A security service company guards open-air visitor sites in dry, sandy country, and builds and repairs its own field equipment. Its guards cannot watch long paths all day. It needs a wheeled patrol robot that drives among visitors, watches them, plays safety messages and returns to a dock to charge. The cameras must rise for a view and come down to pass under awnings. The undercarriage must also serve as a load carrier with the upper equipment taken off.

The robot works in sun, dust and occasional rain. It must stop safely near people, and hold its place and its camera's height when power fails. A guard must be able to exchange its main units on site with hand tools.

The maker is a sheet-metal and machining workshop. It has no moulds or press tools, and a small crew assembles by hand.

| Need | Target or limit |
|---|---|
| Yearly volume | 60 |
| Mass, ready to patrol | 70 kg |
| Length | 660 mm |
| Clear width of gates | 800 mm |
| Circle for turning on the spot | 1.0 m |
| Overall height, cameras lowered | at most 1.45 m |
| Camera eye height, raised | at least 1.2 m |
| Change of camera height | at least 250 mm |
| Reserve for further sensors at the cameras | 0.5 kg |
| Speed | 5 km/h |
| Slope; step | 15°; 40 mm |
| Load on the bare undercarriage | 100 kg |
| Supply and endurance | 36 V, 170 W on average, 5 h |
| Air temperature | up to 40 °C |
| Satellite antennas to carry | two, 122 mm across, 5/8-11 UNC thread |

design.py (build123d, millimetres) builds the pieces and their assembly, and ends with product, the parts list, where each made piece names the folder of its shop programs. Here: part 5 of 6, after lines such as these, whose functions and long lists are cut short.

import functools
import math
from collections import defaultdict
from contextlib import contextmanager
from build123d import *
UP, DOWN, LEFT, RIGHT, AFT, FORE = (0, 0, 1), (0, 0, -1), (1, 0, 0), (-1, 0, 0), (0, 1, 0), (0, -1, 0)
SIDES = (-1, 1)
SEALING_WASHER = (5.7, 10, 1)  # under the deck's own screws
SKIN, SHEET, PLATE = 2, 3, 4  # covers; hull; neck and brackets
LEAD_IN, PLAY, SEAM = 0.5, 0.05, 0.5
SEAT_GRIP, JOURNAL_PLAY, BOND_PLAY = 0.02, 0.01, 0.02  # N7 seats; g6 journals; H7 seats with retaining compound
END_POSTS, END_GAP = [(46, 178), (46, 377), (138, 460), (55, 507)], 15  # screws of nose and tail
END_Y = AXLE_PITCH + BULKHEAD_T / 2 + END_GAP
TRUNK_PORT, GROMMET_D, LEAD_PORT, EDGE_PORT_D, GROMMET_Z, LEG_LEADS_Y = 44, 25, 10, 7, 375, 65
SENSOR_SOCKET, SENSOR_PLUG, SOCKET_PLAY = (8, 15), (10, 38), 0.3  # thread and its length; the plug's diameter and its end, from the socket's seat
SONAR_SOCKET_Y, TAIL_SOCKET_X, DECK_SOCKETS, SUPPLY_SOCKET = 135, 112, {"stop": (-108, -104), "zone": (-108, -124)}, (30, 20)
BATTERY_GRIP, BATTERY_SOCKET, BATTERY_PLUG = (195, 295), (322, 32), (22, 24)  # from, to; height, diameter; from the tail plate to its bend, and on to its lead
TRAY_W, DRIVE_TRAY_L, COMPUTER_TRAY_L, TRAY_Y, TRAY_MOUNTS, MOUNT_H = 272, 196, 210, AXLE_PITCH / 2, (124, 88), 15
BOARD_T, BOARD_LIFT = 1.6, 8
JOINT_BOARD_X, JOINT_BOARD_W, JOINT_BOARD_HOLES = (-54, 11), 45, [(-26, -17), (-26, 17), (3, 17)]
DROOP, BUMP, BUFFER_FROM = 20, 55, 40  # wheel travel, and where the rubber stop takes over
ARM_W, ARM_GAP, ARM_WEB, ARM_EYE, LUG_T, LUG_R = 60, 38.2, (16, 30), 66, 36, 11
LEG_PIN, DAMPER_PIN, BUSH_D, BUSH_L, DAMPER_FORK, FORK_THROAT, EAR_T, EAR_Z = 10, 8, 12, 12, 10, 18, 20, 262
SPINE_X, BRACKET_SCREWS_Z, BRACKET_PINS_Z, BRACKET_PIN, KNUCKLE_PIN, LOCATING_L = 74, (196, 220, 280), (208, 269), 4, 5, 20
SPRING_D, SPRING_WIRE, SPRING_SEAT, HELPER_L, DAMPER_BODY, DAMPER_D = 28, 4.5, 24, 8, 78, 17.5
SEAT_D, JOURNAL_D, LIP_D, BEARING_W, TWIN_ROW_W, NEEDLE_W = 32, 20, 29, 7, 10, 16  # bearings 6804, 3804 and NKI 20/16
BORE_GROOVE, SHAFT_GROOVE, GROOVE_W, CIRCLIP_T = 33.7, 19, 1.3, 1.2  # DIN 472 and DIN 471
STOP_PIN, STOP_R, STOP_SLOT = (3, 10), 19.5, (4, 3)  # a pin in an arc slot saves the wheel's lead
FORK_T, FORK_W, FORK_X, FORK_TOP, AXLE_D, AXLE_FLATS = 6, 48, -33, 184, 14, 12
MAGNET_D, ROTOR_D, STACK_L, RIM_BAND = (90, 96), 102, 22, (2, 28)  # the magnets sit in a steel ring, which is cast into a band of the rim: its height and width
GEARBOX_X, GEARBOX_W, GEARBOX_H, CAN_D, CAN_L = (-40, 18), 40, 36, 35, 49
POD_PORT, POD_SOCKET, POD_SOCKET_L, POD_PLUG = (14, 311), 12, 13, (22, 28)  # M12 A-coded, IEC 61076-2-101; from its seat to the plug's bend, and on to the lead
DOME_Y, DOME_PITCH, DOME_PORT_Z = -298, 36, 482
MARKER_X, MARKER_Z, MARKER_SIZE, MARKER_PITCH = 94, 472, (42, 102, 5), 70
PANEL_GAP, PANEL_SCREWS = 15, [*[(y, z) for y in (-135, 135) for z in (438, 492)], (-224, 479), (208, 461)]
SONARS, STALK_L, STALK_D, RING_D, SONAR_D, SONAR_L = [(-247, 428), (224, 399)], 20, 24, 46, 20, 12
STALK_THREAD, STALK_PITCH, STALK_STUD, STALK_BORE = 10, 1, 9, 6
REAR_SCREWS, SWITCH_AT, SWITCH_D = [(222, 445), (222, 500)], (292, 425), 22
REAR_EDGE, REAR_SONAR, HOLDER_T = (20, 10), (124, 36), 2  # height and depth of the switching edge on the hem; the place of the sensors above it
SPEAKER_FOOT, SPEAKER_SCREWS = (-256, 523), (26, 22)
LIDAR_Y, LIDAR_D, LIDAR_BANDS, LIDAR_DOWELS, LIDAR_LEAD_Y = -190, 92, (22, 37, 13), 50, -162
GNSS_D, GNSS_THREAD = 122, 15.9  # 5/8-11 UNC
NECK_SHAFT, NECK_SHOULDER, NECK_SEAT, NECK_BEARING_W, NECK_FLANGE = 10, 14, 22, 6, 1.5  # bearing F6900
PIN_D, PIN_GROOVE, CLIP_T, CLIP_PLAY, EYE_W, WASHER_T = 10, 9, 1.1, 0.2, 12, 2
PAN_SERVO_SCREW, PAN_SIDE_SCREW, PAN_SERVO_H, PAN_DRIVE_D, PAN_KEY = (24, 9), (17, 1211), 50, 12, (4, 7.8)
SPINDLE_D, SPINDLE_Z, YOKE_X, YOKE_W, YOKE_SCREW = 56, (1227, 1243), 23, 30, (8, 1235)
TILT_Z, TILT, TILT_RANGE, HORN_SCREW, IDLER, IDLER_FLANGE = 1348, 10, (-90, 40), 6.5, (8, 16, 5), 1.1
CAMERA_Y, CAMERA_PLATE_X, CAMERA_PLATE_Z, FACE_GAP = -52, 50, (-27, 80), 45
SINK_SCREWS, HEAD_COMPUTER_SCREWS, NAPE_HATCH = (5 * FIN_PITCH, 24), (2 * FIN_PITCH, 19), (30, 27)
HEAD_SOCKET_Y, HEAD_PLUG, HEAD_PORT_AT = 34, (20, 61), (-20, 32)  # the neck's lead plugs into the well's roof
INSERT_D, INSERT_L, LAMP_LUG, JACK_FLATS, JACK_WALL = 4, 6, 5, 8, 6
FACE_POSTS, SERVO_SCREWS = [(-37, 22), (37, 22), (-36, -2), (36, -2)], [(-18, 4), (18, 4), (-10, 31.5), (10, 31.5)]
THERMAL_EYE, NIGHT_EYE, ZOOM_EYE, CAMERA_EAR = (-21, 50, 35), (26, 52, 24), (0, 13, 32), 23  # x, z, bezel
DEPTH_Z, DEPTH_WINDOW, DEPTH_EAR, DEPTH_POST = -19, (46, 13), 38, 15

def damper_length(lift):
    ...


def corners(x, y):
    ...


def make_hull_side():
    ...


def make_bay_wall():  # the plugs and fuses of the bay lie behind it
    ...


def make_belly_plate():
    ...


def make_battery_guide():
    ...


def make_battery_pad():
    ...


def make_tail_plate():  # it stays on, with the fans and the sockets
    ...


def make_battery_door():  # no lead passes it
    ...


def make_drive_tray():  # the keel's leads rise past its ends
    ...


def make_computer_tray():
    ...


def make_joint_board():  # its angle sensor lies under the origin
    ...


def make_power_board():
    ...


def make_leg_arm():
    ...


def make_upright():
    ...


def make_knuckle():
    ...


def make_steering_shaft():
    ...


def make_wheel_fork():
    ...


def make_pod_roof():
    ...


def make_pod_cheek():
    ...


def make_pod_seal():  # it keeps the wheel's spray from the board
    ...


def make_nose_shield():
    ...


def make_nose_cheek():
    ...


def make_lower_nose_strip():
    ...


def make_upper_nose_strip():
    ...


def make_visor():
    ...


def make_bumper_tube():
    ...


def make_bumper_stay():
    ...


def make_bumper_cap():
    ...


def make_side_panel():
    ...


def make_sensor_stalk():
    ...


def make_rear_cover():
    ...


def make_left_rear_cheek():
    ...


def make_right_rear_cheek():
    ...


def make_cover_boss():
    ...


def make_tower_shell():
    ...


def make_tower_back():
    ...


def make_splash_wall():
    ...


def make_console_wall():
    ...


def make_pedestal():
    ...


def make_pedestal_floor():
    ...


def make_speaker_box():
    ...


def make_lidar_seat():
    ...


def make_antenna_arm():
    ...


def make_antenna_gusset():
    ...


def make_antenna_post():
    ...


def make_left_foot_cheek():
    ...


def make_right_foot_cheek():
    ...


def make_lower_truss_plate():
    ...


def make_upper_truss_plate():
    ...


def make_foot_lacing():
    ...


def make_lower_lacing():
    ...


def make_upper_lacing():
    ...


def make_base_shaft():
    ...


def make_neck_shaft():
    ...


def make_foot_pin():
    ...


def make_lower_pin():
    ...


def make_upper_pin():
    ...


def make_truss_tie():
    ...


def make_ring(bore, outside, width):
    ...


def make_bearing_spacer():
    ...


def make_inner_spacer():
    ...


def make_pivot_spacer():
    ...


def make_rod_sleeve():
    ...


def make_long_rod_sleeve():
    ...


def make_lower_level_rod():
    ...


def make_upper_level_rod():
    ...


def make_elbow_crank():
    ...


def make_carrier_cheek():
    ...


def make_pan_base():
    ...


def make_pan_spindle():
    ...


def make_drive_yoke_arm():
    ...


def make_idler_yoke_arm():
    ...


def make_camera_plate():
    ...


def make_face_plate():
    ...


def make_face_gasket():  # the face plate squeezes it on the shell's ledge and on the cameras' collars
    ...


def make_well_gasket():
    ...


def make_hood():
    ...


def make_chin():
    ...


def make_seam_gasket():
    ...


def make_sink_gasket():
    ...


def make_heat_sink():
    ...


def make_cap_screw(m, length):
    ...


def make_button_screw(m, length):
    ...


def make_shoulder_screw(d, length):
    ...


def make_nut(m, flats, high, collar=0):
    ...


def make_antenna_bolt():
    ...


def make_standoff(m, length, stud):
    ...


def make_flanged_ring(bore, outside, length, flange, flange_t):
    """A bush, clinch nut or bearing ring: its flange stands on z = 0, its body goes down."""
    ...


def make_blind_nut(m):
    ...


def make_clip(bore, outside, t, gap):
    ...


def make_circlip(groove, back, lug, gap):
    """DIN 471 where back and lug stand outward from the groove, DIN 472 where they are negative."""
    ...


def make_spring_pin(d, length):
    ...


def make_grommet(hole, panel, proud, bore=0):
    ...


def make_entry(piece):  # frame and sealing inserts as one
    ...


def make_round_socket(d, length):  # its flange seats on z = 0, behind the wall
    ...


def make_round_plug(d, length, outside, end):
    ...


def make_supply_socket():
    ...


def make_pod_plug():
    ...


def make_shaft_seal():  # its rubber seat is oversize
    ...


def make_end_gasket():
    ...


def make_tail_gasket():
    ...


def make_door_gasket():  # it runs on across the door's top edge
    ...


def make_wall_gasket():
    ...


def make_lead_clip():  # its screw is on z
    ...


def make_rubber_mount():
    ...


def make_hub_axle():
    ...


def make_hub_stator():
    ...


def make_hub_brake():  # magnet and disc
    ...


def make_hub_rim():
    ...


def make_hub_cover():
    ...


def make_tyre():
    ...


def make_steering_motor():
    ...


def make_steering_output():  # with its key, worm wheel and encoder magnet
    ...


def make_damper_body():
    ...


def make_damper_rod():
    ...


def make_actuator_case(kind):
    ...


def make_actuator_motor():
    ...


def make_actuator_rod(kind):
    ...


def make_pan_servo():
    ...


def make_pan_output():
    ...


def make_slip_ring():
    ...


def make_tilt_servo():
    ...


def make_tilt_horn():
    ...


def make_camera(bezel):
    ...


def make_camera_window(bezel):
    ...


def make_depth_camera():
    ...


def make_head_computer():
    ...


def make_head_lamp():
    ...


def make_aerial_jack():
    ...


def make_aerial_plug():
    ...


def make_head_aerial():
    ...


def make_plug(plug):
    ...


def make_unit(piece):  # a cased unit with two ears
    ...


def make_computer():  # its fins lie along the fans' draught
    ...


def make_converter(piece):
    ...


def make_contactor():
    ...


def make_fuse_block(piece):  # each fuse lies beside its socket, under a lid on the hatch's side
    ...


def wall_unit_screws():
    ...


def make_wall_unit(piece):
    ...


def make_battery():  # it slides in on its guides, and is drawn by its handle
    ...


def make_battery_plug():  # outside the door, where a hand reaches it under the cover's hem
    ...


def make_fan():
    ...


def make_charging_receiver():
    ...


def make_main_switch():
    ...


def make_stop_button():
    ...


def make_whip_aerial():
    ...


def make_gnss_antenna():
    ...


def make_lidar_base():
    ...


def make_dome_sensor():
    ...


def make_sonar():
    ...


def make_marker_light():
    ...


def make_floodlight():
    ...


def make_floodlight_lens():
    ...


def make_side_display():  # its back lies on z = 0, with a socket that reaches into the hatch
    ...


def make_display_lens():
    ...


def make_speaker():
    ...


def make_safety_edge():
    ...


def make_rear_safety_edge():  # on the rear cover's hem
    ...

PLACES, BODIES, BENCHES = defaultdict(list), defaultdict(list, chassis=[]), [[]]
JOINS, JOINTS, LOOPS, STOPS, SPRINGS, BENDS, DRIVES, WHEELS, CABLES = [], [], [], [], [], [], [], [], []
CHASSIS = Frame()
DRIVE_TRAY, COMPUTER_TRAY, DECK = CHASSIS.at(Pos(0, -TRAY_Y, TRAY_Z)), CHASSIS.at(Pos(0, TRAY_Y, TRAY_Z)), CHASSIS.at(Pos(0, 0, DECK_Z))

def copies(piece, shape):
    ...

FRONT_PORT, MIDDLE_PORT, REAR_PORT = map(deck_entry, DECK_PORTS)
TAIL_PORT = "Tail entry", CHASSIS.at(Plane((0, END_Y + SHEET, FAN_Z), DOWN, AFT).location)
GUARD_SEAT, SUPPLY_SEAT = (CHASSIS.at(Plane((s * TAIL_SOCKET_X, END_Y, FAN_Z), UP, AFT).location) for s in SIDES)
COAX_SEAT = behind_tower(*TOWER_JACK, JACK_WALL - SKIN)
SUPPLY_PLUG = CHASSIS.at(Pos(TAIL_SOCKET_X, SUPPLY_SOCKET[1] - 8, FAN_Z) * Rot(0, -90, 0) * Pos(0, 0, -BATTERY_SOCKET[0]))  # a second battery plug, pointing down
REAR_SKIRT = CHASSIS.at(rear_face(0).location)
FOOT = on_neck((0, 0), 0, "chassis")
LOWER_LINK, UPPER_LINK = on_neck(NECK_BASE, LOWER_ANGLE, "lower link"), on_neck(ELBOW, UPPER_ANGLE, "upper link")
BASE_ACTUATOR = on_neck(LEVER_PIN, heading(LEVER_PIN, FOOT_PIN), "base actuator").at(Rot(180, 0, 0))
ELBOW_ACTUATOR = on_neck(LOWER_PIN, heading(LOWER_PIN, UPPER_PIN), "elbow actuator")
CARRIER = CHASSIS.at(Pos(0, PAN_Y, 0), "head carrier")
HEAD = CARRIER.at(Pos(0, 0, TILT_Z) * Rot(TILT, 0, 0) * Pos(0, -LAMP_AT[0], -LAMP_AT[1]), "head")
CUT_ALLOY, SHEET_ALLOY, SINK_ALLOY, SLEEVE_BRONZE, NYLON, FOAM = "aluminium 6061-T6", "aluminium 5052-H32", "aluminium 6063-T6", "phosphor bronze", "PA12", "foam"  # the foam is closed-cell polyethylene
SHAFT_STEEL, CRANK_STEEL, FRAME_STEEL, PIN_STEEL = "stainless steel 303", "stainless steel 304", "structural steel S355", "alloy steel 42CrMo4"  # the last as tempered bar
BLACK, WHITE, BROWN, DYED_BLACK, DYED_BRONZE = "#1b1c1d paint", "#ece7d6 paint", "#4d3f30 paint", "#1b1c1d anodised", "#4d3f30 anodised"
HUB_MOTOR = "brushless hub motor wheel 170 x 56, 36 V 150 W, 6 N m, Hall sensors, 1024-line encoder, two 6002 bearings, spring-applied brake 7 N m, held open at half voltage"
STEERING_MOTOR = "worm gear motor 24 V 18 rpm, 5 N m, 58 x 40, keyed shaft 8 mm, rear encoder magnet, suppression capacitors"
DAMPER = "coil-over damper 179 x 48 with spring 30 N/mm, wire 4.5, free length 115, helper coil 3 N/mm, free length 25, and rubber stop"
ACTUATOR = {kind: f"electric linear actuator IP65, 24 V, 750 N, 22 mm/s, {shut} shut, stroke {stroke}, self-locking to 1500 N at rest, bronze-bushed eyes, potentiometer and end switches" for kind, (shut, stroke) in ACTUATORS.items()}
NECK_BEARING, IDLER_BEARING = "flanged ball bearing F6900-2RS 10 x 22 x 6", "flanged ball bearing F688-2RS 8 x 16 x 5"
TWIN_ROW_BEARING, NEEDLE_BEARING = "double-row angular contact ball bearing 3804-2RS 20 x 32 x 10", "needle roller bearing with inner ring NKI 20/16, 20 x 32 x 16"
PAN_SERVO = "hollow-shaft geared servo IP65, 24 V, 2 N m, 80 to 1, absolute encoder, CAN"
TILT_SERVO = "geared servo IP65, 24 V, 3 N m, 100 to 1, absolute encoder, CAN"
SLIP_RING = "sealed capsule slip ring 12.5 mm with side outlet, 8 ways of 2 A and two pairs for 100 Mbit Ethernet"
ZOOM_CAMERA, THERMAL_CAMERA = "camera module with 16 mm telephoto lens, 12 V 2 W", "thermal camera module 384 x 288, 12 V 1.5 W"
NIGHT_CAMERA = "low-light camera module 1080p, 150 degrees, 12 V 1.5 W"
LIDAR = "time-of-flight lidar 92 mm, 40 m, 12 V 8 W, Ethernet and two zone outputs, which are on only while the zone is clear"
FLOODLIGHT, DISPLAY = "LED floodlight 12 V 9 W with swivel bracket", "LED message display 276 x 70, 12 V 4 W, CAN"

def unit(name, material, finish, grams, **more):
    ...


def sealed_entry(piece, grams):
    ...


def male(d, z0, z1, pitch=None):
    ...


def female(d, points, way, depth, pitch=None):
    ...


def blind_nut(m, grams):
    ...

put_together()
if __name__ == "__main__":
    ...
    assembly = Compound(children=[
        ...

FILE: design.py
        *copies("Leg arm", make_leg_arm()),  # Leg arm
        *copies("Upright", make_upright()),  # Upright
        *copies("Knuckle", make_knuckle()),  # Knuckle
        *copies("Pan base", make_pan_base()),  # Pan base
        *copies("Pan spindle", make_pan_spindle()),  # Pan spindle
        *copies("Drive yoke arm", make_drive_yoke_arm()),  # Drive yoke arm
        *copies("Idler yoke arm", make_idler_yoke_arm()),  # Idler yoke arm
        *copies("Face plate", make_face_plate()),  # Face plate
        *copies("Foot lacing", make_foot_lacing()),  # Foot lacing
        *copies("Antenna arm", make_antenna_arm()),  # Antenna arm
        *copies("Antenna gusset", make_antenna_gusset()),  # Antenna gusset
        *copies("Hull side", make_hull_side()),  # Hull side
        *copies("Bay wall", make_bay_wall()),  # Bay wall
        *copies("Belly plate", make_belly_plate()),  # Belly plate
        *copies("Battery guide", make_battery_guide()),  # Battery guide
        *copies("Tail plate", make_tail_plate()),  # Tail plate
        *copies("Battery door", make_battery_door()),  # Battery door
        *copies("Nose shield", make_nose_shield()),  # Nose shield
        *copies("Nose cheek", make_nose_cheek()),  # Nose cheek
        *copies("Lower nose strip", make_lower_nose_strip()),  # Lower nose strip
        *copies("Upper nose strip", make_upper_nose_strip()),  # Upper nose strip
        *copies("Visor", make_visor()),  # Visor
        *copies("Tower shell", make_tower_shell()),  # Tower shell
        *copies("Tower back", make_tower_back()),  # Tower back
        *copies("Splash wall", make_splash_wall()),  # Splash wall
        *copies("Console wall", make_console_wall()),  # Console wall
        *copies("Pedestal", make_pedestal()),  # Pedestal
        *copies("Pedestal floor", make_pedestal_floor()),  # Pedestal floor
        *copies("Speaker box", make_speaker_box()),  # Speaker box
        *copies("Lidar seat", make_lidar_seat()),  # Lidar seat
        *copies("Antenna post", make_antenna_post()),  # Antenna post
        *copies("Camera plate", make_camera_plate()),  # Camera plate
        *copies("Drive tray", make_drive_tray()),  # Drive tray
        *copies("Computer tray", make_computer_tray()),  # Computer tray
        *copies("Side panel", make_side_panel()),  # Side panel
        *copies("Left foot cheek", make_left_foot_cheek()),  # Left foot cheek
        *copies("Right foot cheek", make_right_foot_cheek()),  # Right foot cheek
        *copies("Lower truss plate", make_lower_truss_plate()),  # Lower truss plate
        *copies("Upper truss plate", make_upper_truss_plate()),  # Upper truss plate
        *copies("Lower lacing", make_lower_lacing()),  # Lower lacing
        *copies("Upper lacing", make_upper_lacing()),  # Upper lacing
        *copies("Carrier cheek", make_carrier_cheek()),  # Carrier cheek
        *copies("Truss tie", make_truss_tie()),  # Truss tie
        *copies("Lower level rod", make_lower_level_rod()),  # Lower level rod
        *copies("Upper level rod", make_upper_level_rod()),  # Upper level rod
        *copies("Joint board", make_joint_board()),  # Joint board
        *copies("Power board", make_power_board()),  # Power board
        *copies("Steering shaft", make_steering_shaft()),  # Steering shaft
        *copies("Wheel fork", make_wheel_fork()),  # Wheel fork
        *copies("Bumper tube", make_bumper_tube()),  # Bumper tube
        *copies("Bumper stay", make_bumper_stay()),  # Bumper stay
        *copies("Bumper cap", make_bumper_cap()),  # Bumper cap
        *copies("Pod seal", make_pod_seal()),  # Pod seal
        *copies("Face gasket", make_face_gasket()),  # Face gasket
        *copies("Hood", make_hood()),  # Hood
        *copies("Chin", make_chin()),  # Chin
        *copies("Heat sink", make_heat_sink()),  # Heat sink
        *copies("Pod roof", make_pod_roof()),  # Pod roof
        *copies("Pod cheek", make_pod_cheek()),  # Pod cheek
        *copies("Rear cover", make_rear_cover()),  # Rear cover
        *copies("Left rear cheek", make_left_rear_cheek()),  # Left rear cheek
        *copies("Right rear cheek", make_right_rear_cheek()),  # Right rear cheek
        *copies("Cover boss", make_cover_boss()),  # Cover boss
        *copies("Sensor stalk", make_sensor_stalk()),  # Sensor stalk
        *copies("Bearing spacer", make_bearing_spacer()),  # Bearing spacer
        *copies("Inner spacer", make_inner_spacer()),  # Inner spacer
        *copies("Foot pin", make_foot_pin()),  # Foot pin
        *copies("Lower pin", make_lower_pin()),  # Lower pin
        *copies("Upper pin", make_upper_pin()),  # Upper pin
        *copies("Base shaft", make_base_shaft()),  # Base shaft
        *copies("Neck shaft", make_neck_shaft()),  # Neck shaft
        *copies("Pivot spacer", make_pivot_spacer()),  # Pivot spacer
        *copies("Elbow crank", make_elbow_crank()),  # Elbow crank
        *copies("Rod sleeve", make_rod_sleeve()),  # Rod sleeve
        *copies("Long rod sleeve", make_long_rod_sleeve()),  # Long rod sleeve
        *copies("Screw M3x6", make_button_screw(3, 6)),  # Screw M3x6
        *copies("Screw M3x8", make_button_screw(3, 8)),  # Screw M3x8
        *copies("Screw M3x10", make_button_screw(3, 10)),  # Screw M3x10
        *copies("Screw M4x6", make_button_screw(4, 6)),  # Screw M4x6
        *copies("Screw M4x8", make_button_screw(4, 8)),  # Screw M4x8
        *copies("Screw M4x10", make_button_screw(4, 10)),  # Screw M4x10
        *copies("Screw M4x12", make_button_screw(4, 12)),  # Screw M4x12
        *copies("Screw M4x20", make_button_screw(4, 20)),  # Screw M4x20
        *copies("Screw M5x12", make_button_screw(5, 12)),  # Screw M5x12
        *copies("Screw M5x14", make_button_screw(5, 14)),  # Screw M5x14
        *copies("Screw M5x16", make_button_screw(5, 16)),  # Screw M5x16
        *copies("Screw M5x20", make_button_screw(5, 20)),  # Screw M5x20
        *copies("Screw M6x12", make_button_screw(6, 12)),  # Screw M6x12
        *copies("Screw M6x16", make_button_screw(6, 16)),  # Screw M6x16
        *copies("Cap screw M4x40", make_cap_screw(4, 40)),  # Cap screw M4x40
        *copies("Cap screw M6x20", make_cap_screw(6, 20)),  # Cap screw M6x20
        *copies("Cap screw M6x25", make_cap_screw(6, 25)),  # Cap screw M6x25
        *copies("Cap screw M8x40", make_cap_screw(8, 40)),  # Cap screw M8x40
        *copies("Lacing screw", make_button_screw(4, 12)),  # Lacing screw
        *copies("Pivot screw", make_shoulder_screw(LEG_PIN, ARM_W)),  # Pivot screw
        *copies("Damper foot screw", make_shoulder_screw(DAMPER_PIN, ARM_W)),  # Damper foot screw
        *copies("Damper top screw", make_shoulder_screw(DAMPER_PIN, EAR_T)),  # Damper top screw
        *copies("Lock nut M8", make_nut(8, 13, 6.8, 2.4)),  # Lock nut M8
        *copies("Lock nut M6", make_nut(6, 10, 5.2, 1.8)),  # Lock nut M6
        *copies("Lock nut M4", make_nut(4, 7, 3.2, 1.8)),  # Lock nut M4
        *copies("Stalk nut", make_nut(STALK_THREAD, 16, 5)),  # Stalk nut
        *copies("Axle nut", make_nut(AXLE_D, 21, 8, 2)),  # Axle nut
        *copies("Aerial nut", make_nut(6.35, 8, 2.5)),  # Aerial nut
        *copies("Stop button nut", make_nut(16, 20, 4)),  # Stop button nut
        *copies("Switch nut", make_nut(SWITCH_D, 27, 5)),  # Switch nut
        *copies("Antenna bolt", make_antenna_bolt()),  # Antenna bolt
        *copies("Board standoff", make_standoff(3, BOARD_LIFT, 6)),  # Board standoff
        *copies("Face standoff", make_standoff(3, FACE_GAP, 6)),  # Face standoff
        *copies("Camera standoff", make_standoff(3, DEPTH_POST, 6)),  # Camera standoff
        *copies("Panel standoff", make_standoff(4, PANEL_GAP, 6)),  # Panel standoff
        *copies("End standoff", make_standoff(5, END_GAP, 8)),  # End standoff
        *copies("Clinch nut M4", make_flanged_ring(4, 5.4, 2.9, 7.9, 2)),  # Clinch nut M4
        *copies("Clinch nut M6", make_flanged_ring(6, 8.7, 4.9, 11, 4)),  # Clinch nut M6
        *copies("Blind clinch nut M4", make_blind_nut(4)),  # Blind clinch nut M4
        *copies("Blind clinch nut M6", make_blind_nut(6)),  # Blind clinch nut M6
        *copies("Sealing washer", make_ring(*SEALING_WASHER)),  # Sealing washer
        *copies("Threaded insert", make_ring(3, INSERT_D, -INSERT_L)),  # Threaded insert
        *copies("Stop pin", make_spring_pin(*STOP_PIN)),  # Stop pin
        *copies("Bracket pin", make_spring_pin(BRACKET_PIN, LOCATING_L)),  # Bracket pin
        *copies("Knuckle pin", make_spring_pin(KNUCKLE_PIN, LOCATING_L)),  # Knuckle pin
        *copies("Damper bump stop", make_ring(8, 16, damper_length(BUFFER_FROM) - DAMPER_BODY - SPRING_SEAT)),  # Damper bump stop
        *copies("Pivot washer", make_ring(5.3, 15, WASHER_T)),  # Pivot washer
        *copies("Pivot bush", make_flanged_ring(LEG_PIN + 0.02, BUSH_D + 0.04, BUSH_L, 18, 1)),  # Pivot bush
        *copies("Bore circlip", make_circlip(BORE_GROOVE, -3.2, -5.4, 7)),  # Bore circlip
        *copies("Shaft circlip", make_circlip(SHAFT_GROOVE, 2.6, 4, 3)),  # Shaft circlip
        *copies("Pin clip", make_clip(PIN_GROOVE, 18.5, CLIP_T, 7.6)),  # Pin clip
        *copies("Bearing 6804 outer ring", make_ring(24.6, SEAT_D, BEARING_W)),  # Bearing 6804 outer ring
        *copies("Bearing 6804 inner ring", make_ring(JOURNAL_D, 24.5, BEARING_W)),  # Bearing 6804 inner ring
        *copies("Bearing 3804 outer ring", make_ring(24.6, SEAT_D, TWIN_ROW_W)),  # Bearing 3804 outer ring
        *copies("Bearing 3804 inner ring", make_ring(JOURNAL_D, 24.5, TWIN_ROW_W)),  # Bearing 3804 inner ring
        *copies("Needle bearing outer ring", make_ring(24.05, SEAT_D, NEEDLE_W)),  # Needle bearing outer ring
        *copies("Needle bearing inner ring", make_ring(JOURNAL_D, 24, NEEDLE_W)),  # Needle bearing inner ring
        *copies("Idler bearing outer ring", make_flanged_ring(10.7, IDLER[1] - BOND_PLAY, IDLER[2], 18, IDLER_FLANGE)),  # Idler bearing outer ring
        *copies("Idler bearing inner ring", make_flanged_ring(IDLER[0], 10.5, IDLER[2], 10.6, IDLER_FLANGE)),  # Idler bearing inner ring
        *copies("Neck bearing outer ring", make_flanged_ring(NECK_SHOULDER + 0.1, NECK_SEAT - BOND_PLAY, NECK_BEARING_W, 25, NECK_FLANGE)),  # Neck bearing outer ring
        *copies("Neck bearing inner ring", make_flanged_ring(NECK_SHAFT, NECK_SHOULDER - 0.1, NECK_BEARING_W, NECK_SHOULDER, NECK_FLANGE)),  # Neck bearing inner ring
        *copies("Shaft seal", make_shaft_seal()),  # Shaft seal
        *copies("Front deck entry", make_entry("Front deck entry")),  # Front deck entry
        *copies("Middle deck entry", make_entry("Middle deck entry")),  # Middle deck entry
        *copies("Rear deck entry", make_entry("Rear deck entry")),  # Rear deck entry
        *copies("Keel entry", make_entry("Keel entry")),  # Keel entry
        *copies("Tower entry", make_entry("Tower entry")),  # Tower entry
        *copies("Tail entry", make_entry("Tail entry")),  # Tail entry
        *copies("Head entry", make_entry("Head entry")),  # Head entry
        *copies("Deck grommet", make_entry("Deck grommet")),  # Deck grommet
        *copies("Nose grommet", make_entry("Nose grommet")),  # Nose grommet
        *copies("Cover grommet", make_entry("Cover grommet")),  # Cover grommet
        *copies("Sensor grommet", make_entry("Sensor grommet")),  # Sensor grommet
        *copies("Battery grommet", make_grommet(TRUNK_PORT, SHEET, 2, BATTERY_SOCKET[1] - 1.4)),  # Battery grommet
        *copies("Sensor holder", make_grommet(GROMMET_D, SKIN, HOLDER_T, SONAR_D - 0.1)),  # Sensor holder
        *copies("Spindle grommet", make_flanged_ring(5, PAN_DRIVE_D - PLAY, 8, 20, 2)),  # Spindle grommet
        *copies("End gasket", make_end_gasket()),  # End gasket
        *copies("Tail gasket", make_tail_gasket()),  # Tail gasket
        *copies("Door gasket", make_door_gasket()),  # Door gasket
        *copies("Sink gasket", make_sink_gasket()),  # Sink gasket
        *copies("Wall gasket", make_wall_gasket()),  # Wall gasket
        *copies("Well gasket", make_well_gasket()),  # Well gasket
        *copies("Seam gasket", make_seam_gasket()),  # Seam gasket
        *copies("Battery pad", make_battery_pad()),  # Battery pad
        *copies("Lead clip", make_lead_clip()),  # Lead clip
        *copies("Pod socket", make_round_socket(POD_SOCKET, POD_SOCKET_L)),  # Pod socket
        *copies("Pod socket nut", make_nut(POD_SOCKET, 15, 2.5)),  # Pod socket nut
        *copies("Pod plug", make_pod_plug()),  # Pod plug
        *copies("Head socket", make_round_socket(POD_SOCKET, POD_SOCKET_L)),  # Head socket
        *copies("Head socket nut", make_nut(POD_SOCKET, 15, 2.5)),  # Head socket nut
        *copies("Head plug", make_round_plug(POD_SOCKET, POD_SOCKET_L, *HEAD_PLUG)),  # Head plug
        *copies("Sensor socket", make_round_socket(*SENSOR_SOCKET)),  # Sensor socket
        *copies("Sensor socket nut", make_nut(SENSOR_SOCKET[0], 11, 2.5)),  # Sensor socket nut
        *copies("Sensor plug", make_round_plug(*SENSOR_SOCKET, *SENSOR_PLUG)),  # Sensor plug
        *copies("Supply socket", make_supply_socket()),  # Supply socket
        *copies("Supply socket nut", make_nut(SUPPLY_SOCKET[0], 36, 5)),  # Supply socket nut
        *copies("Wheel plug", make_plug("Wheel plug")),  # Wheel plug
        *copies("Power plug", make_plug("Power plug")),  # Power plug
        *copies("Data plug", make_plug("Data plug")),  # Data plug

        *copies("Signal plug", make_plug("Signal plug")),  # Signal plug
        *copies("Coax plug", make_plug("Coax plug")),  # Coax plug
        *copies("Camera plug", make_plug("Camera plug")),  # Camera plug
        *copies("Rubber mount", make_rubber_mount()),  # Rubber mount
        *copies("Hub motor axle", make_hub_axle()),  # Hub motor axle
        *copies("Hub motor stator", make_hub_stator()),  # Hub motor stator
        *copies("Hub motor encoder board", make_ring(26, 54, BOARD_T)),  # Hub motor encoder board
        *copies("Hub motor brake", make_hub_brake()),  # Hub motor brake
        *copies("Hub motor rotor magnets", make_ring(*MAGNET_D, STACK_L)),  # Hub motor rotor magnets
        *copies("Hub motor back iron", make_ring(MAGNET_D[1], ROTOR_D, STACK_L)),  # Hub motor back iron
        *copies("Hub motor rim", make_hub_rim()),  # Hub motor rim
        *copies("Hub motor cover", make_hub_cover()),  # Hub motor cover
        *copies("Hub motor bearing", make_ring(15.05, 32, 9)),  # Hub motor bearing
        *copies("Tyre", make_tyre()),  # Tyre
        *copies("Steering motor", make_steering_motor()),  # Steering motor
        *copies("Steering motor shaft", make_steering_output()),  # Steering motor shaft
        *copies("Damper body", make_damper_body()),  # Damper body
        *copies("Damper rod", make_damper_rod()),  # Damper rod
        *copies("Damper spring", make_ring(SPRING_D - 2 * SPRING_WIRE, SPRING_D, damper_length(0) - 2 * SPRING_SEAT - HELPER_L)),  # Damper spring
        *copies("Damper helper coil", make_ring(SPRING_D - 2 * SPRING_WIRE, SPRING_D, HELPER_L)),  # Damper helper coil
        *copies("Base actuator", make_actuator_case("Base")),  # Base actuator
        *copies("Base actuator motor", make_actuator_motor()),  # Base actuator motor
        *copies("Base actuator rod", make_actuator_rod("Base")),  # Base actuator rod
        *copies("Elbow actuator", make_actuator_case("Elbow")),  # Elbow actuator
        *copies("Elbow actuator motor", make_actuator_motor()),  # Elbow actuator motor
        *copies("Elbow actuator rod", make_actuator_rod("Elbow")),  # Elbow actuator rod
        *copies("Pan servo", make_pan_servo()),  # Pan servo
        *copies("Pan servo shaft", make_pan_output()),  # Pan servo shaft
        *copies("Slip ring", make_slip_ring()),  # Slip ring
        *copies("Slip ring rotor", make_ring(4.5, 6.95, 28)),  # Slip ring rotor
        *copies("Tilt servo", make_tilt_servo()),  # Tilt servo
        *copies("Tilt servo horn", make_tilt_horn()),  # Tilt servo horn
        *copies("Zoom camera", make_camera(ZOOM_EYE[2])),  # Zoom camera
        *copies("Zoom camera window", make_camera_window(ZOOM_EYE[2])),  # Zoom camera window
        *copies("Thermal camera", make_camera(THERMAL_EYE[2])),  # Thermal camera
        *copies("Thermal camera window", make_camera_window(THERMAL_EYE[2])),  # Thermal camera window
        *copies("Night camera", make_camera(NIGHT_EYE[2])),  # Night camera
        *copies("Night camera window", make_camera_window(NIGHT_EYE[2])),  # Night camera window
        *copies("Depth camera", make_depth_camera()),  # Depth camera
        *copies("Head computer", make_head_computer()),  # Head computer
        *copies("Red lamp", make_head_lamp()),  # Red lamp
        *copies("Clear lamp", make_head_lamp()),  # Clear lamp
        *copies("Head aerial", make_head_aerial()),  # Head aerial
        *copies("Aerial jack", make_aerial_jack()),  # Aerial jack
        *copies("Aerial plug", make_aerial_plug()),  # Aerial plug
        *copies("Whip aerial", make_whip_aerial()),  # Whip aerial
        *copies("Satellite antenna", make_gnss_antenna()),  # Satellite antenna
        *copies("Lidar", make_lidar_base()),  # Lidar
        *copies("Lidar window", make_ring(LIDAR_D - 8, LIDAR_D - 1, LIDAR_BANDS[1])),  # Lidar window
        *copies("Dome sensor", make_dome_sensor()),  # Dome sensor
        *copies("Ultrasonic sensor", make_sonar()),  # Ultrasonic sensor
        *copies("Marker light", make_marker_light()),  # Marker light
        *copies("Floodlight", make_floodlight()),  # Floodlight
        *copies("Floodlight lens", make_floodlight_lens()),  # Floodlight lens
        *copies("Side display", make_side_display()),  # Side display
        *copies("Side display lens", make_display_lens()),  # Side display lens
        *copies("Speaker", make_speaker()),  # Speaker
        *copies("Safety edge", make_safety_edge()),  # Safety edge
        *copies("Rear safety edge", make_rear_safety_edge()),  # Rear safety edge
        *copies("Emergency stop button", make_stop_button()),  # Emergency stop button
        *copies("Main switch", make_main_switch()),  # Main switch
        *copies("Battery", make_battery()),  # Battery
        *copies("Battery plug", make_battery_plug()),  # Battery plug
        *copies("Fan", make_fan()),  # Fan
        *copies("Charging receiver", make_charging_receiver()),  # Charging receiver
        *copies("Wheel driver", make_unit("Wheel driver")),  # Wheel driver
        *copies("Contactor", make_contactor()),  # Contactor
        *copies("Safety controller", make_unit("Safety controller")),  # Safety controller
        *copies("Lamp driver", make_unit("Lamp driver")),  # Lamp driver
        *copies("Computer", make_computer()),  # Computer
        *copies("Converter 12 V", make_converter("Converter 12 V")),  # Converter 12 V
        *copies("Converter 24 V", make_converter("Converter 24 V")),  # Converter 24 V
        *copies("Fuse block 12 V", make_fuse_block("Fuse block 12 V")),  # Fuse block 12 V
        *copies("Fuse block 24 V", make_fuse_block("Fuse block 24 V")),  # Fuse block 24 V
        *copies("Navigation unit", make_unit("Navigation unit")),  # Navigation unit
        *copies("Router", make_wall_unit("Router")),  # Router
        *copies("Amplifier", make_wall_unit("Amplifier")),  # Amplifier
    ])
    product = {
        "name": "six-wheeled outdoor patrol robot with folding camera neck",
        "yearly": 60,
        "pieces": {
            "Bulkhead": {"folder": "bulkhead", "material": CUT_ALLOY, "finish": "aluminium"},
            "Deck": {"folder": "deck", "material": CUT_ALLOY, "finish": BLACK},
            "Leg bracket": {"folder": "leg_bracket", "material": CUT_ALLOY, "finish": DYED_BLACK},
            "Leg rail": {"folder": "leg_rail", "material": CUT_ALLOY, "finish": DYED_BLACK},
            "Leg arm": {"folder": "leg_arm", "material": CUT_ALLOY, "finish": DYED_BLACK},
            "Upright": {"folder": "upright", "material": CUT_ALLOY, "finish": DYED_BLACK},
            "Knuckle": {"folder": "knuckle", "material": CUT_ALLOY, "finish": DYED_BLACK},
            "Pan base": {"folder": "pan_base", "material": CUT_ALLOY, "finish": DYED_BLACK},
            "Pan spindle": {"folder": "pan_spindle", "material": CUT_ALLOY, "finish": DYED_BLACK},
            "Drive yoke arm": {"folder": "drive_yoke_arm", "material": CUT_ALLOY, "finish": DYED_BLACK},
            "Idler yoke arm": {"folder": "idler_yoke_arm", "material": CUT_ALLOY, "finish": DYED_BLACK},
            "Face plate": {"folder": "face_plate", "material": CUT_ALLOY, "finish": DYED_BLACK},
            "Foot lacing": {"folder": "foot_lacing", "material": CUT_ALLOY, "finish": DYED_BLACK},
            "Antenna arm": {"folder": "antenna_arm", "material": FRAME_STEEL, "finish": BLACK},
            "Antenna gusset": {"folder": "antenna_gusset", "material": FRAME_STEEL, "finish": BLACK},
            "Hull side": {"folder": "hull_side", "material": SHEET_ALLOY, "finish": BLACK},
            "Bay wall": {"folder": "bay_wall", "material": SHEET_ALLOY, "finish": BLACK},
            "Belly plate": {"folder": "belly_plate", "material": SHEET_ALLOY, "finish": BLACK},
            "Battery guide": {"folder": "battery_guide", "material": CUT_ALLOY, "finish": "aluminium"},
            "Tail plate": {"folder": "tail_plate", "material": SHEET_ALLOY, "finish": BLACK},
            "Battery door": {"folder": "battery_door", "material": SHEET_ALLOY, "finish": BLACK},
            "Nose shield": {"folder": "nose_shield", "material": SHEET_ALLOY, "finish": BLACK},
            "Nose cheek": {"folder": "nose_cheek", "material": SHEET_ALLOY, "finish": BLACK},
            "Lower nose strip": {"folder": "lower_nose_strip", "material": SHEET_ALLOY, "finish": BLACK},
            "Upper nose strip": {"folder": "upper_nose_strip", "material": SHEET_ALLOY, "finish": BLACK},
            "Visor": {"folder": "visor", "material": SHEET_ALLOY, "finish": BLACK},
            "Tower shell": {"folder": "tower_shell", "material": SHEET_ALLOY, "finish": BLACK},
            "Tower back": {"folder": "tower_back", "material": SHEET_ALLOY, "finish": BLACK},
            "Splash wall": {"folder": "splash_wall", "material": SHEET_ALLOY, "finish": BLACK},
            "Console wall": {"folder": "console_wall", "material": SHEET_ALLOY, "finish": BLACK},
            "Pedestal": {"folder": "pedestal", "material": SHEET_ALLOY, "finish": BLACK},
            "Pedestal floor": {"folder": "pedestal_floor", "material": SHEET_ALLOY, "finish": BLACK},
            "Speaker box": {"folder": "speaker_box", "material": SHEET_ALLOY, "finish": BLACK},
            "Lidar seat": {"folder": "lidar_seat", "material": SHEET_ALLOY, "finish": BLACK},
            "Antenna post": {"folder": "antenna_post", "material": SHEET_ALLOY, "finish": BLACK},
            "Camera plate": {"folder": "camera_plate", "material": SHEET_ALLOY, "finish": DYED_BLACK},
            "Drive tray": {"folder": "drive_tray", "material": SHEET_ALLOY, "finish": "aluminium"},
            "Computer tray": {"folder": "computer_tray", "material": SHEET_ALLOY, "finish": "aluminium"},
            "Side panel": {"folder": "side_panel", "material": CUT_ALLOY, "finish": WHITE},
            "Left foot cheek": {"folder": "left_foot_cheek", "material": SHEET_ALLOY, "finish": DYED_BRONZE},
            "Right foot cheek": {"folder": "right_foot_cheek", "material": SHEET_ALLOY, "finish": DYED_BRONZE},
            "Lower truss plate": {"folder": "lower_truss_plate", "material": CUT_ALLOY, "finish": DYED_BRONZE},
            "Upper truss plate": {"folder": "upper_truss_plate", "material": CUT_ALLOY, "finish": DYED_BRONZE},
            "Lower lacing": {"folder": "lower_lacing", "material": CUT_ALLOY, "finish": DYED_BRONZE},
            "Upper lacing": {"folder": "upper_lacing", "material": CUT_ALLOY, "finish": DYED_BRONZE},
            "Carrier cheek": {"folder": "carrier_cheek", "material": CUT_ALLOY, "finish": DYED_BRONZE},
            "Truss tie": {"folder": "truss_tie", "material": CUT_ALLOY, "finish": DYED_BRONZE},
            "Lower level rod": {"folder": "lower_level_rod", "material": FRAME_STEEL, "finish": BROWN},
            "Upper level rod": {"folder": "upper_level_rod", "material": FRAME_STEEL, "finish": BROWN},
            "Joint board": {"folder": "joint_board", "material": "FR4", "finish": "green plastic"},
            "Power board": {"folder": "power_board", "material": "FR4", "finish": "green plastic"},
            "Steering shaft": {"folder": "steering_shaft", "material": PIN_STEEL, "finish": "zinc steel"},
            "Wheel fork": {"folder": "wheel_fork", "material": FRAME_STEEL, "finish": BLACK},
            "Bumper tube": {"folder": "bumper_tube", "material": FRAME_STEEL, "finish": "dark grey paint"},
            "Bumper stay": {"folder": "bumper_stay", "material": FRAME_STEEL, "finish": "dark grey paint"},
            "Bumper cap": {"folder": "bumper_cap", "material": CUT_ALLOY, "finish": DYED_BLACK},
            "Pod seal": {"folder": "pod_seal", "material": FOAM, "finish": "black foam"},
            "Face gasket": {"folder": "face_gasket", "material": FOAM, "finish": "black foam"},
            "Hood": {"folder": "hood", "material": NYLON, "finish": BLACK},
            "Chin": {"folder": "chin", "material": NYLON, "finish": BLACK},
            "Heat sink": {"folder": "heat_sink", "material": SINK_ALLOY, "finish": DYED_BLACK},
            "Pod roof": {"folder": "pod_roof", "material": SHEET_ALLOY, "finish": BLACK},
            "Pod cheek": {"folder": "pod_cheek", "material": SHEET_ALLOY, "finish": BLACK},
            "Rear cover": {"folder": "rear_cover", "material": SHEET_ALLOY, "finish": WHITE},
            "Left rear cheek": {"folder": "left_rear_cheek", "material": SHEET_ALLOY, "finish": WHITE},
            "Right rear cheek": {"folder": "right_rear_cheek", "material": SHEET_ALLOY, "finish": WHITE},
            "Cover boss": {"folder": "cover_boss", "material": SHEET_ALLOY, "finish": WHITE},
            "Sensor stalk": {"folder": "sensor_stalk", "material": CUT_ALLOY, "finish": DYED_BLACK, "threads": [male(STALK_THREAD, -SKIN, -STALK_STUD, STALK_PITCH)]},
            "Bearing spacer": {"folder": "bearing_spacer", "material": CUT_ALLOY, "finish": "aluminium"},
            "Inner spacer": {"folder": "inner_spacer", "material": CUT_ALLOY, "finish": "aluminium"},
            "Foot pin": {"folder": "foot_pin", "material": PIN_STEEL, "finish": "zinc steel"},
            "Lower pin": {"folder": "lower_pin", "material": PIN_STEEL, "finish": "zinc steel"},
            "Upper pin": {"folder": "upper_pin", "material": PIN_STEEL, "finish": "zinc steel"},
            "Base shaft": {"folder": "base_shaft", "material": SHAFT_STEEL, "finish": "stainless steel"},
            "Neck shaft": {"folder": "neck_shaft", "material": SHAFT_STEEL, "finish": "stainless steel"},
            "Pivot spacer": {"folder": "pivot_spacer", "material": SHAFT_STEEL, "finish": "stainless steel"},
            "Elbow crank": {"folder": "elbow_crank", "material": CRANK_STEEL, "finish": "stainless steel"},
            "Rod sleeve": {"folder": "rod_sleeve", "material": SLEEVE_BRONZE, "finish": "bronze"},
            "Long rod sleeve": {"folder": "long_rod_sleeve", "material": SLEEVE_BRONZE, "finish": "bronze"},
            "Screw M3x6": {"bought": "ISO7380 M3x6 A2 stainless, nylon patch lock", "finish": "stainless steel"},
            "Screw M3x8": {"bought": "ISO7380 M3x8 A2 stainless, nylon patch lock", "finish": "stainless steel"},
            "Screw M3x10": {"bought": "ISO7380 M3x10 A2 stainless, nylon patch lock", "finish": "stainless steel"},
            "Screw M4x6": {"bought": "ISO7380 M4x6 A2 stainless, nylon patch lock", "finish": "stainless steel"},
            "Screw M4x8": {"bought": "ISO7380 M4x8 A2 stainless, nylon patch lock", "finish": "stainless steel"},
            "Screw M4x10": {"bought": "ISO7380 M4x10 A2 stainless, nylon patch lock", "finish": "stainless steel"},
            "Screw M4x12": {"bought": "ISO7380 M4x12 A2 stainless, nylon patch lock", "finish": "stainless steel"},
            "Screw M4x20": {"bought": "ISO7380 M4x20 A2 stainless, nylon patch lock", "finish": "stainless steel"},
            "Screw M5x12": {"bought": "ISO7380 M5x12 A2 stainless, nylon patch lock", "finish": "stainless steel"},
            "Screw M5x14": {"bought": "ISO7380 M5x14 A2 stainless, nylon patch lock", "finish": "stainless steel"},
            "Screw M5x16": {"bought": "ISO7380 M5x16 A2 stainless, nylon patch lock", "finish": "stainless steel"},
            "Screw M5x20": {"bought": "ISO7380 M5x20 A2 stainless, nylon patch lock", "finish": "stainless steel"},
            "Screw M6x12": {"bought": "ISO7380 M6x12 A2 stainless, nylon patch lock", "finish": "stainless steel"},
            "Screw M6x16": {"bought": "ISO7380 M6x16 A2 stainless, nylon patch lock", "finish": "stainless steel"},
            "Cap screw M4x40": {"bought": "ISO4762 M4x40 A2 stainless, nylon patch lock", "finish": "stainless steel"},
            "Cap screw M6x20": {"bought": "ISO4762 M6x20 A2 stainless, nylon patch lock", "finish": "stainless steel"},
            "Cap screw M6x25": {"bought": "ISO4762 M6x25 A2 stainless, nylon patch lock", "finish": "stainless steel"},
            "Cap screw M8x40": {"bought": "ISO4762 M8x40 A2 stainless, nylon patch lock", "finish": "stainless steel"},
            "Lacing screw": {"bought": "ISO7380 M4x12 10.9, zinc flake, nylon patch lock", "finish": "zinc steel"},
            "Pivot screw": unit("shoulder screw 10 x 60, M8, ISO 7379, 12.9, zinc flake coated 5 um to ISO 10683", "alloy steel 12.9", "zinc flake steel", 51, threads=[male(8, 0, -13)]),
            "Damper foot screw": unit("shoulder screw 8 x 60, M6, ISO 7379, 12.9, zinc flake coated 5 um to ISO 10683", "alloy steel 12.9", "zinc flake steel", 31, threads=[male(6, 0, -11)]),
            "Damper top screw": unit("shoulder screw 8 x 20, M6, ISO 7379, 12.9, zinc flake coated 5 um to ISO 10683", "alloy steel 12.9", "zinc flake steel", 15, threads=[male(6, 0, -11)]),
            "Lock nut M8": {"bought": "ISO7040 M8"},
            "Lock nut M6": {"bought": "ISO7040 M6"},
            "Lock nut M4": {"bought": "ISO10511 M4"},
            "Stalk nut": {"bought": "ISO4035 M10x1"},
            "Axle nut": unit("low lock nut M14 x 1.5", "steel", "zinc steel", 18, threads=female(AXLE_D, [(0, 0, 0)], UP, 8, 1.5)),
            "Aerial nut": unit("SMA panel nut 1/4-36", "brass", "nickel", 0.5, threads=female(6.35, [(0, 0, 0)], UP, 2.5, 0.706)),
            "Stop button nut": unit("panel nut M16 x 1", "PA6", "grey plastic", 1.5, threads=female(16, [(0, 0, 0)], UP, 4, 1)),
            "Switch nut": unit("panel nut M22 x 1.5", "brass", "nickel", 9, threads=female(SWITCH_D, [(0, 0, 0)], UP, 5, 1.5)),
            "Antenna bolt": unit("hexagon bolt 5/8-11 UNC x 3/4", "stainless steel", "stainless steel", 66, threads=[male(GNSS_THREAD, 0, -19, 2.309)]),
            "Board standoff": unit("male-female hexagon standoff M3 x 8 + 6, steel", "steel", "zinc steel", 1.6, threads=[male(3, 0, -6), *female(3, [(0, 0, BOARD_LIFT)], DOWN, 7)]),
            "Face standoff": unit("male-female hexagon standoff M3 x 45 + 6, steel", "steel", "zinc steel", 9, threads=[male(3, 0, -6), *female(3, [(0, 0, FACE_GAP)], DOWN, 7)]),
            "Camera standoff": unit("male-female hexagon standoff M3 x 15 + 6, steel", "steel", "zinc steel", 3, threads=[male(3, 0, -6), *female(3, [(0, 0, DEPTH_POST)], DOWN, 7)]),
            "Panel standoff": unit("male-female hexagon standoff M4 x 15 + 6, steel", "steel", "zinc steel", 5, threads=[male(4, 0, -6), *female(4, [(0, 0, PANEL_GAP)], DOWN, 9)]),
            "End standoff": unit("male-female hexagon standoff M5 x 15 + 8, steel", "steel", "zinc steel", 6, threads=[male(5, 0, -8), *female(5, [(0, 0, END_GAP)], DOWN, 11)]),
            "Clinch nut M4": {"bought": "CLINCH M4"},
            "Clinch nut M6": {"bought": "CLINCH M6"},
            "Blind clinch nut M4": blind_nut(4, 3.4),
            "Blind clinch nut M6": blind_nut(6, 8.5),
            "Sealing washer": unit("bonded seal M5, 5.7 x 10 x 1, stainless with nitrile lip", "stainless steel", "stainless steel", 0.4),
            "Threaded insert": {"bought": "INSERT M3x6"},
            "Stop pin": unit("slotted spring pin 3 x 10, ISO 8752, stainless", "stainless spring steel", "stainless steel", 0.4),
            "Bracket pin": unit("slotted spring pin 4 x 20, ISO 8752, stainless", "stainless spring steel", "stainless steel", 1.3),
            "Knuckle pin": unit("slotted spring pin 5 x 20, ISO 8752, stainless", "stainless spring steel", "stainless steel", 2),
            "Damper bump stop": unit(DAMPER, "rubber", "black rubber", 7),
            "Pivot washer": unit("thick washer DIN 7349 M5, 15 x 2", "stainless steel", "stainless steel", 2.4),
            "Pivot bush": unit("flanged composite bush 10 x 12 x 12, flange 18", "mild steel strip with sintered bronze and PTFE lining", "tin-plated steel", 4.2),
            "Bore circlip": unit("bore circlip DIN 472 32 x 1.2, groove 33.7 x 1.3", "spring steel", "blackened spring steel", 2.3, flexible=True),
            "Shaft circlip": unit("shaft circlip DIN 471 20 x 1.2, groove 19 x 1.3", "spring steel", "blackened spring steel", 1.3, flexible=True),
            "Pin clip": {"bought": "DIN6799 9"},
            "Bearing 6804 outer ring": {"bought": "BEARING 6804"},
            "Bearing 6804 inner ring": {"bought": "BEARING 6804"},
            "Bearing 3804 outer ring": unit(TWIN_ROW_BEARING, "bearing steel 100Cr6", "steel", 17),
            "Bearing 3804 inner ring": unit(TWIN_ROW_BEARING, "bearing steel 100Cr6", "steel", 9),
            "Needle bearing outer ring": unit(NEEDLE_BEARING, "bearing steel 100Cr6", "steel", 32),
            "Needle bearing inner ring": unit(NEEDLE_BEARING, "bearing steel 100Cr6", "steel", 17),
            "Idler bearing outer ring": unit(IDLER_BEARING, "stainless steel", "stainless steel", 3),
            "Idler bearing inner ring": unit(IDLER_BEARING, "stainless steel", "stainless steel", 1.3),
            "Neck bearing outer ring": unit(NECK_BEARING, "stainless steel", "stainless steel", 8),
            "Neck bearing inner ring": unit(NECK_BEARING, "stainless steel", "stainless steel", 3),
            "Shaft seal": unit("rotary shaft seal 24 x 32 x 4, type VC, nbr", "rubber", "black rubber", 3),
            "Front deck entry": sealed_entry("Front deck entry", 36),
            "Middle deck entry": sealed_entry("Middle deck entry", 14),
            "Rear deck entry": sealed_entry("Rear deck entry", 40),
            "Keel entry": sealed_entry("Keel entry", 9),
            "Tower entry": sealed_entry("Tower entry", 8),
            "Tail entry": sealed_entry("Tail entry", 9),
            "Head entry": sealed_entry("Head entry", 2),
            "Deck grommet": sealed_entry("Deck grommet", 2),
            "Nose grommet": sealed_entry("Nose grommet", 0.8),
            "Cover grommet": sealed_entry("Cover grommet", 1.2),
            "Sensor grommet": sealed_entry("Sensor grommet", 0.5),
            "Battery grommet": unit("quick-fit sealing grommet with tapered barb, 44 mm hole, 3 mm panel, for 32 mm", "rubber EPDM", "black rubber", 8),
            "Sensor holder": unit("snap-in rubber holder for a 20 mm sensor, 25 mm hole, 2 mm panel", "rubber EPDM", "black rubber", 2),
            "Spindle grommet": unit("split sealing grommet for a 12 mm bore and a 5 mm lead", "rubber EPDM", "black rubber", 1.3),
            "End gasket": unit("self-adhesive closed-cell EPDM foam sealing tape 5 x 3, 1.3 m", "EPDM foam", "black foam", 3),
            "Tail gasket": unit("self-adhesive closed-cell EPDM foam sealing tape 5 x 3, 0.8 m", "EPDM foam", "black foam", 1.8),
            "Door gasket": unit("self-adhesive closed-cell EPDM foam sealing tape 5 x 3, 0.6 m", "EPDM foam", "black foam", 1.3),
            "Sink gasket": unit("self-adhesive closed-cell EPDM foam sealing tape 4 x 3, 0.25 m", "EPDM foam", "black foam", 0.4),
            "Wall gasket": unit("self-adhesive closed-cell EPDM foam sealing tape 3 x 3, 0.5 m", "EPDM foam", "black foam", 0.7),
            "Well gasket": unit("self-adhesive closed-cell EPDM foam sealing tape 5 x 3, 0.2 m", "EPDM foam", "black foam", 0.4),
            "Seam gasket": unit("self-adhesive closed-cell EPDM foam sealing tape 2 thick, 0.7 m, trimmed to the rim", "EPDM foam", "black foam", 0.6),
            "Battery pad": unit("self-adhesive rubber pad 60 x 12 x 3", "rubber EPDM", "black rubber", 2.5),
            "Lead clip": unit("rubber-lined P-clip for 6 mm cable, band 9, DIN 3016", "stainless steel", "stainless steel", 3),
            "Pod socket": unit("sealed M12 A panel plug, 4 pins, 4 A, rear mount, with single cores and a Micro-Fit housing", "brass", "nickel", 12, threads=[male(POD_SOCKET, 0, POD_SOCKET_L, 1)]),
            "Pod socket nut": unit("panel nut M12 x 1", "brass", "nickel", 1.7, threads=female(POD_SOCKET, [(0, 0, 0)], UP, 2.5, 1)),
            "Pod plug": unit("moulded M12 A cable socket, 4 pins, 4 A, angled, IP67", "TPU", "black plastic", 11, threads=female(POD_SOCKET, [(0, 0, 6)], UP, 7, 1)),
            "Head socket": unit("sealed M12 A panel plug, 12 pins, 1.5 A each, rear mount, with lead", "brass", "nickel", 12, threads=[male(POD_SOCKET, 0, POD_SOCKET_L, 1)]),
            "Head socket nut": unit("panel nut M12 x 1", "brass", "nickel", 1.7, threads=female(POD_SOCKET, [(0, 0, 0)], UP, 2.5, 1)),
            "Head plug": unit("M12 A cable socket, 12 pins, 1.5 A each, straight, wired by hand, IP67", "PA6", "black plastic", 23, threads=female(POD_SOCKET, [(0, 0, POD_SOCKET_L - 6)], UP, 6, 1)),
            "Sensor socket": unit("sealed M8 A panel plug, 6 pins, 1.5 A, rear mount, with lead", "brass", "nickel", 6, threads=[male(SENSOR_SOCKET[0], 0, SENSOR_SOCKET[1], 1)]),
            "Sensor socket nut": unit("panel nut M8 x 1", "brass", "nickel", 1, threads=female(SENSOR_SOCKET[0], [(0, 0, 0)], UP, 2.5, 1)),
            "Sensor plug": unit("M8 A cable socket, 6 pins, 1.5 A, straight, wired by hand, IP67", "PA6", "black plastic", 5, threads=female(SENSOR_SOCKET[0], [(0, 0, SENSOR_SOCKET[1] - 6)], UP, 6, 1)),
            "Supply socket": unit("sealed panel socket M30 for the battery plug, two crimp contacts of 100 A, keyed", "PA6", "orange plastic", 40,
                                  threads=[male(SUPPLY_SOCKET[0], 0, SUPPLY_SOCKET[1], 1.5), *female(BATTERY_SOCKET[1] - 8, [(0, 0, SUPPLY_SOCKET[1])], DOWN, 15, 1.5)]),
            "Supply socket nut": unit("panel nut M30 x 1.5", "brass", "nickel", 17, threads=female(SUPPLY_SOCKET[0], [(0, 0, 0)], UP, 5, 1.5)),
            "Wheel plug": unit("keyed latching hybrid plug, three contacts of 20 A and twelve of 2 A", "PA6", "black plastic", 12),
            "Power plug": unit("sealed keyed latching plug, two poles, 40 A", "PA6", "yellow plastic", 8),
            "Data plug": unit("sealed keyed latching data plug, screened, eight contacts", "PA6", "grey plastic", 5),
            "Signal plug": unit("sealed keyed latching crimp plug, four contacts of 5 A or twelve of 2 A", "PA6", "black plastic", 3),
            "Coax plug": unit("keyed latching coaxial plug, FAKRA", "PA6", "blue plastic", 3),
            "Camera plug": unit("small keyed latching plug, for six cores of 1 A or a thin coaxial lead", "PA6", "white plastic", 0.7),
            "Rubber mount": unit("rubber buffer mount 15 x 15 M4, stud 10 mm and tapped hole", "rubber", "black rubber", 7.6, threads=[male(4, 0, -10), *female(4, [(0, 0, MOUNT_H)], DOWN, 6)]),
            "Hub motor axle": unit(HUB_MOTOR, "steel", "zinc steel", 95, threads=[male(AXLE_D, FORK_X - 4, FORK_X - 17, 1.5)]),
            "Hub motor stator": unit(HUB_MOTOR, "steel and copper", "copper", 690),
            "Hub motor encoder board": unit(HUB_MOTOR, "FR4", "green plastic", 8),
            "Hub motor brake": unit(HUB_MOTOR, "steel", "steel", 260),
            "Hub motor rotor magnets": unit(HUB_MOTOR, "NdFeB", "nickel", 145),  # 30 poles of N38SH
            "Hub motor back iron": unit(HUB_MOTOR, "steel", "steel", 160),
            "Hub motor rim": unit(HUB_MOTOR, "aluminium", BLACK, 330),
            "Hub motor cover": unit(HUB_MOTOR, "aluminium", BLACK, 85),
            "Hub motor bearing": unit(HUB_MOTOR, "steel", "steel", 30),
            "Tyre": unit(HUB_MOTOR, "rubber", "black rubber", 640),
            "Steering motor": unit(STEERING_MOTOR, "zinc alloy", "dark grey paint", 480, threads=female(3, [(*p, GEARBOX_H) for p in JOINT_BOARD_HOLES], DOWN, 8)),
            "Steering motor shaft": unit(STEERING_MOTOR, "steel", "steel", 70),
            "Damper body": unit(DAMPER, "aluminium", BLACK, 55),
            "Damper rod": unit(DAMPER, "steel", "chrome", 85),
            "Damper spring": unit(DAMPER, "spring steel", BLACK, 114),
            "Damper helper coil": unit(DAMPER, "spring steel", BLACK, 19),
            "Base actuator": unit(ACTUATOR["Base"], "aluminium", BLACK, 230),
            "Base actuator motor": unit(ACTUATOR["Base"], "steel", "#c8281e paint", 340),
            "Base actuator rod": unit(ACTUATOR["Base"], "steel", "chrome", 100),
            "Elbow actuator": unit(ACTUATOR["Elbow"], "aluminium", BLACK, 230),
            "Elbow actuator motor": unit(ACTUATOR["Elbow"], "steel", "#c8281e paint", 340),
            "Elbow actuator rod": unit(ACTUATOR["Elbow"], "steel", "chrome", 100),
            "Pan servo": unit(PAN_SERVO, "aluminium", BLACK, 190, threads=female(3, [(s * 11, 0, -PAN_SERVO_H) for s in SIDES], UP, 8)),
            "Pan servo shaft": unit(PAN_SERVO, "steel", "steel", 55),
            "Slip ring": unit(SLIP_RING, "PBT", "black plastic", 8),
            "Slip ring rotor": unit(SLIP_RING, "brass", "brass", 4),
            "Tilt servo": unit(TILT_SERVO, "aluminium", BLACK, 155, threads=female(3, [(x, CAMERA_Y + SHEET, z) for x, z in SERVO_SCREWS], AFT, 8)),
            "Tilt servo horn": unit(TILT_SERVO, "aluminium", "aluminium", 10, threads=female(3, [(YOKE_X, *p) for p in corners(HORN_SCREW, HORN_SCREW)], RIGHT, 6)),
            "Zoom camera": unit(ZOOM_CAMERA, "aluminium", "aluminium", 90),
            "Zoom camera window": unit(ZOOM_CAMERA, "glass", "#20242c plastic", 3),
            "Thermal camera": unit(THERMAL_CAMERA, "aluminium", "aluminium", 110),
            "Thermal camera window": unit(THERMAL_CAMERA, "germanium", "#20242c plastic", 3),
            "Night camera": unit(NIGHT_CAMERA, "aluminium", "aluminium", 60),
            "Night camera window": unit(NIGHT_CAMERA, "glass", "#20242c plastic", 3),
            "Depth camera": unit("colour and depth camera module 1080p / 720p, 5 V 2 W", "aluminium", "white plastic", 70),
            "Head computer": unit("camera computer 12 V 6 W, cooled through its base, to 85 C: video encoder, three 12 V camera ports of 3 W, one 5 V USB port, two lamp outputs of 2 W, two-aerial wireless LAN radio, Ethernet, loop terminals for 24 V and CAN",
                                  "aluminium", "aluminium", 95, threads=female(3, [(*p, 0) for p in corners(*HEAD_COMPUTER_SCREWS)], UP, 7)),
            "Red lamp": unit("LED warning lamp with base gasket, IP65, red, 12 V 1 W", "PC", "#e8140f plastic", 45),
            "Clear lamp": unit("LED warning lamp with base gasket, IP65, clear, 12 V 1 W", "PC", "#b9bfd2 plastic", 45),
            "Head aerial": unit("wireless LAN aerial, SMA, with swivel", "ASA", "#eee6d8 plastic", 22, threads=female(6.35, [(0, 0, 3)], UP, 5, 0.706)),
            "Aerial jack": unit("sealed SMA bulkhead jack with pigtail", "brass", "gold", 4, threads=[male(6.35, 1 - JACK_WALL, 8, 0.706)]),
            "Aerial plug": unit("SMA crimp plug", "brass", "gold", 3, threads=female(6.35, [(0, 0, 3)], UP, 5, 0.706)),
            "Whip aerial": unit("4G / 5G whip aerial, SMA bulkhead", "stainless steel", BLACK, 30, threads=[male(6.35, 0, -9, 0.706)]),
            "Satellite antenna": unit("GNSS survey antenna 122 mm, 5/8-11", "ASA", "#f2eee2 plastic", 280, threads=female(GNSS_THREAD, [(0, 0, 0)], UP, 18, 2.309)),
            "Lidar": unit(LIDAR, "aluminium", "aluminium", 620, threads=female(6, [(0, 0, 0)], UP, 10)),
            "Lidar window": unit(LIDAR, "PC", "#2f5f6e plastic", 40),
            "Dome sensor": unit("wide-angle dome camera for the near ground, 12 V 2 W", "PC", "#3a3028 plastic", 130, threads=female(3, [(s * DOME_PITCH / 2, 0, 0) for s in SIDES], DOWN, 8)),
            "Ultrasonic sensor": unit("sealed ultrasonic sensor 20 mm, 2 m, 70 degrees, 12 V 0.2 W, pulse output", "aluminium", "light grey paint", 10),
            "Marker light": unit("LED marker panel 12 V 1 W", "PC", "white plastic", 30, threads=female(3, [(0, 0, s * MARKER_PITCH / 2) for s in SIDES], FORE, 4)),
            "Floodlight": unit(FLOODLIGHT, "aluminium", BLACK, 250),
            "Floodlight lens": unit(FLOODLIGHT, "PC", "#e9e6ea plastic", 12),
            "Side display": unit(DISPLAY, "PC", "#5c4128 plastic", 220),
            "Side display lens": unit(DISPLAY, "PC", "#d9b183 plastic", 7),
            "Speaker": unit("weatherproof loudspeaker 52 mm, 4 ohm 10 W", "steel", BLACK, 150, threads=female(3, [(*p, 0) for p in corners(*SPEAKER_SCREWS)], DOWN, 8)),
            "Safety edge": unit("self-adhesive safety switching edge, 8k2 end resistor", "rubber EPDM", "#6a6d70 rubber", 110),
            "Rear safety edge": unit("self-adhesive safety switching edge 20 x 10, 8k2 end resistor", "rubber EPDM", "#6a6d70 rubber", 50),
            "Emergency stop button": unit("sealed emergency stop switch IP65, M16, mushroom 30, latching, two NC contacts", "PA6", "red plastic", 16, threads=[male(16, -0.5, -9.5, 1)]),
            "Main switch": unit("battery isolator switch 48 V 100 A, 22 mm", "PA6", "black plastic", 110, threads=[male(SWITCH_D, -SKIN, 8, 1.5)]),
            "Battery": unit("lithium battery pack 36 V 30 Ah, 90 A for 10 s, in a metal case with handle and socket, with protection board (BMS), thermistor and 100 A fuse", "aluminium", "#27508c paint", 9500, threads=female(BATTERY_SOCKET[1] - 8, [(0, END_Y + 8, BATTERY_SOCKET[0])], FORE, 15, 1.5)),
            "Battery plug": unit("sealed battery plug with screw ring M24, two poles, 100 A, keyed, angled", "PA6", "orange plastic", 60, threads=[{**thread, "male": True} for thread in female(BATTERY_SOCKET[1] - 8, [(0, END_Y + 8, BATTERY_SOCKET[0])], FORE, 14, 1.5)]),
            "Fan": unit("axial fan 60 x 60 x 15 with dust filter, 12 V 2 W", "PBT", "black plastic", 45),
            "Charging receiver": unit("docking contact block 42 V 15 A with blocking diode, dead off the dock", "PA6", "dark grey plastic", 160),
            "Wheel driver": unit("two-channel hub motor servo driver 24 to 48 V, 2 x 15 A, CAN, two-channel safe torque off (STO), brake outputs with a 24 V feed of their own, halved once the brakes are open, encoder and Hall signals looped through", "aluminium", "dark grey paint", 430),
            "Contactor": unit("DC contactor 48 V 100 A with switched precharge and mirror contact, 12 V 6 W coil with suppressor", "PBT", "black plastic", 230),
            "Safety controller": unit("two-channel safety controller 12 V 3 W with speed monitor and CAN: inputs for stop button, two 8k2 edges, lidar zone, six ultrasonic sensors and two mirror contacts; outputs for two coils (1 A), STO and, by two relay contacts in series, the brakes (4 A)",
                                      "PA6", "yellow plastic", 300),
            "Lamp driver": unit("lamp driver 12 V, CAN, four short-circuit-proof outputs of 2 A, 5 A in all", "PA6", "grey plastic", 80),
            "Computer": unit("embedded computer with graphics and 256 GB drive, 12 V 45 W, four CAN ports, four protected 12 V outputs of 0.5 A", "aluminium", "aluminium", 1400),
            "Converter 12 V": unit("potted DC-DC converter IP67, 36 V to 12 V 15 A", "aluminium", "aluminium", 280),
            "Converter 24 V": unit("potted DC-DC converter IP67, 36 V to 24 V 30 A", "aluminium", "aluminium", 480),
            "Fuse block 12 V": unit("sealed plug-in distribution block IP67 with eight micro blade fuses and a CAN pair in each way, 32 V 40 A", "PA6", "grey plastic", 190),
            "Fuse block 24 V": unit("sealed plug-in distribution block IP67 with ten micro blade fuses and a CAN pair in each way, 32 V 40 A", "PA6", "grey plastic", 220),
            "Navigation unit": unit("two-antenna GNSS receiver with inertial unit, IP67, 12 V 3 W", "aluminium", "aluminium", 130),
            "Router": unit("5G router with network switch, 12 V 6 W, one port that passes on 12 V 1 A", "aluminium", "aluminium", 320, threads=female(4, wall_unit_screws(), UP, 8)),
            "Amplifier": unit("audio amplifier with microphone and message store, CAN with standby, 12 V 15 W, 10 W into 4 ohm", "aluminium", "aluminium", 260, threads=female(4, wall_unit_screws(), UP, 8)),
        },
        "bodies": BODIES,
        "joins": JOINS,
        "joints": JOINTS,
        "loops": LOOPS,
        "stops": STOPS,
        "springs": SPRINGS,
        "bends": BENDS,
        "drives": DRIVES,
        "rolls": {"along": list(FORE), "wheels": WHEELS},
        "tools": [{"on": "Face plate-1", "at": HEAD.point(0, CAMERA_Y - FACE_GAP - SHEET, 34), "payload_kg": 0.5}],  # a reserve for further sensors
        "carries": [{"on": ["Deck-1"], "newtons": 980}],
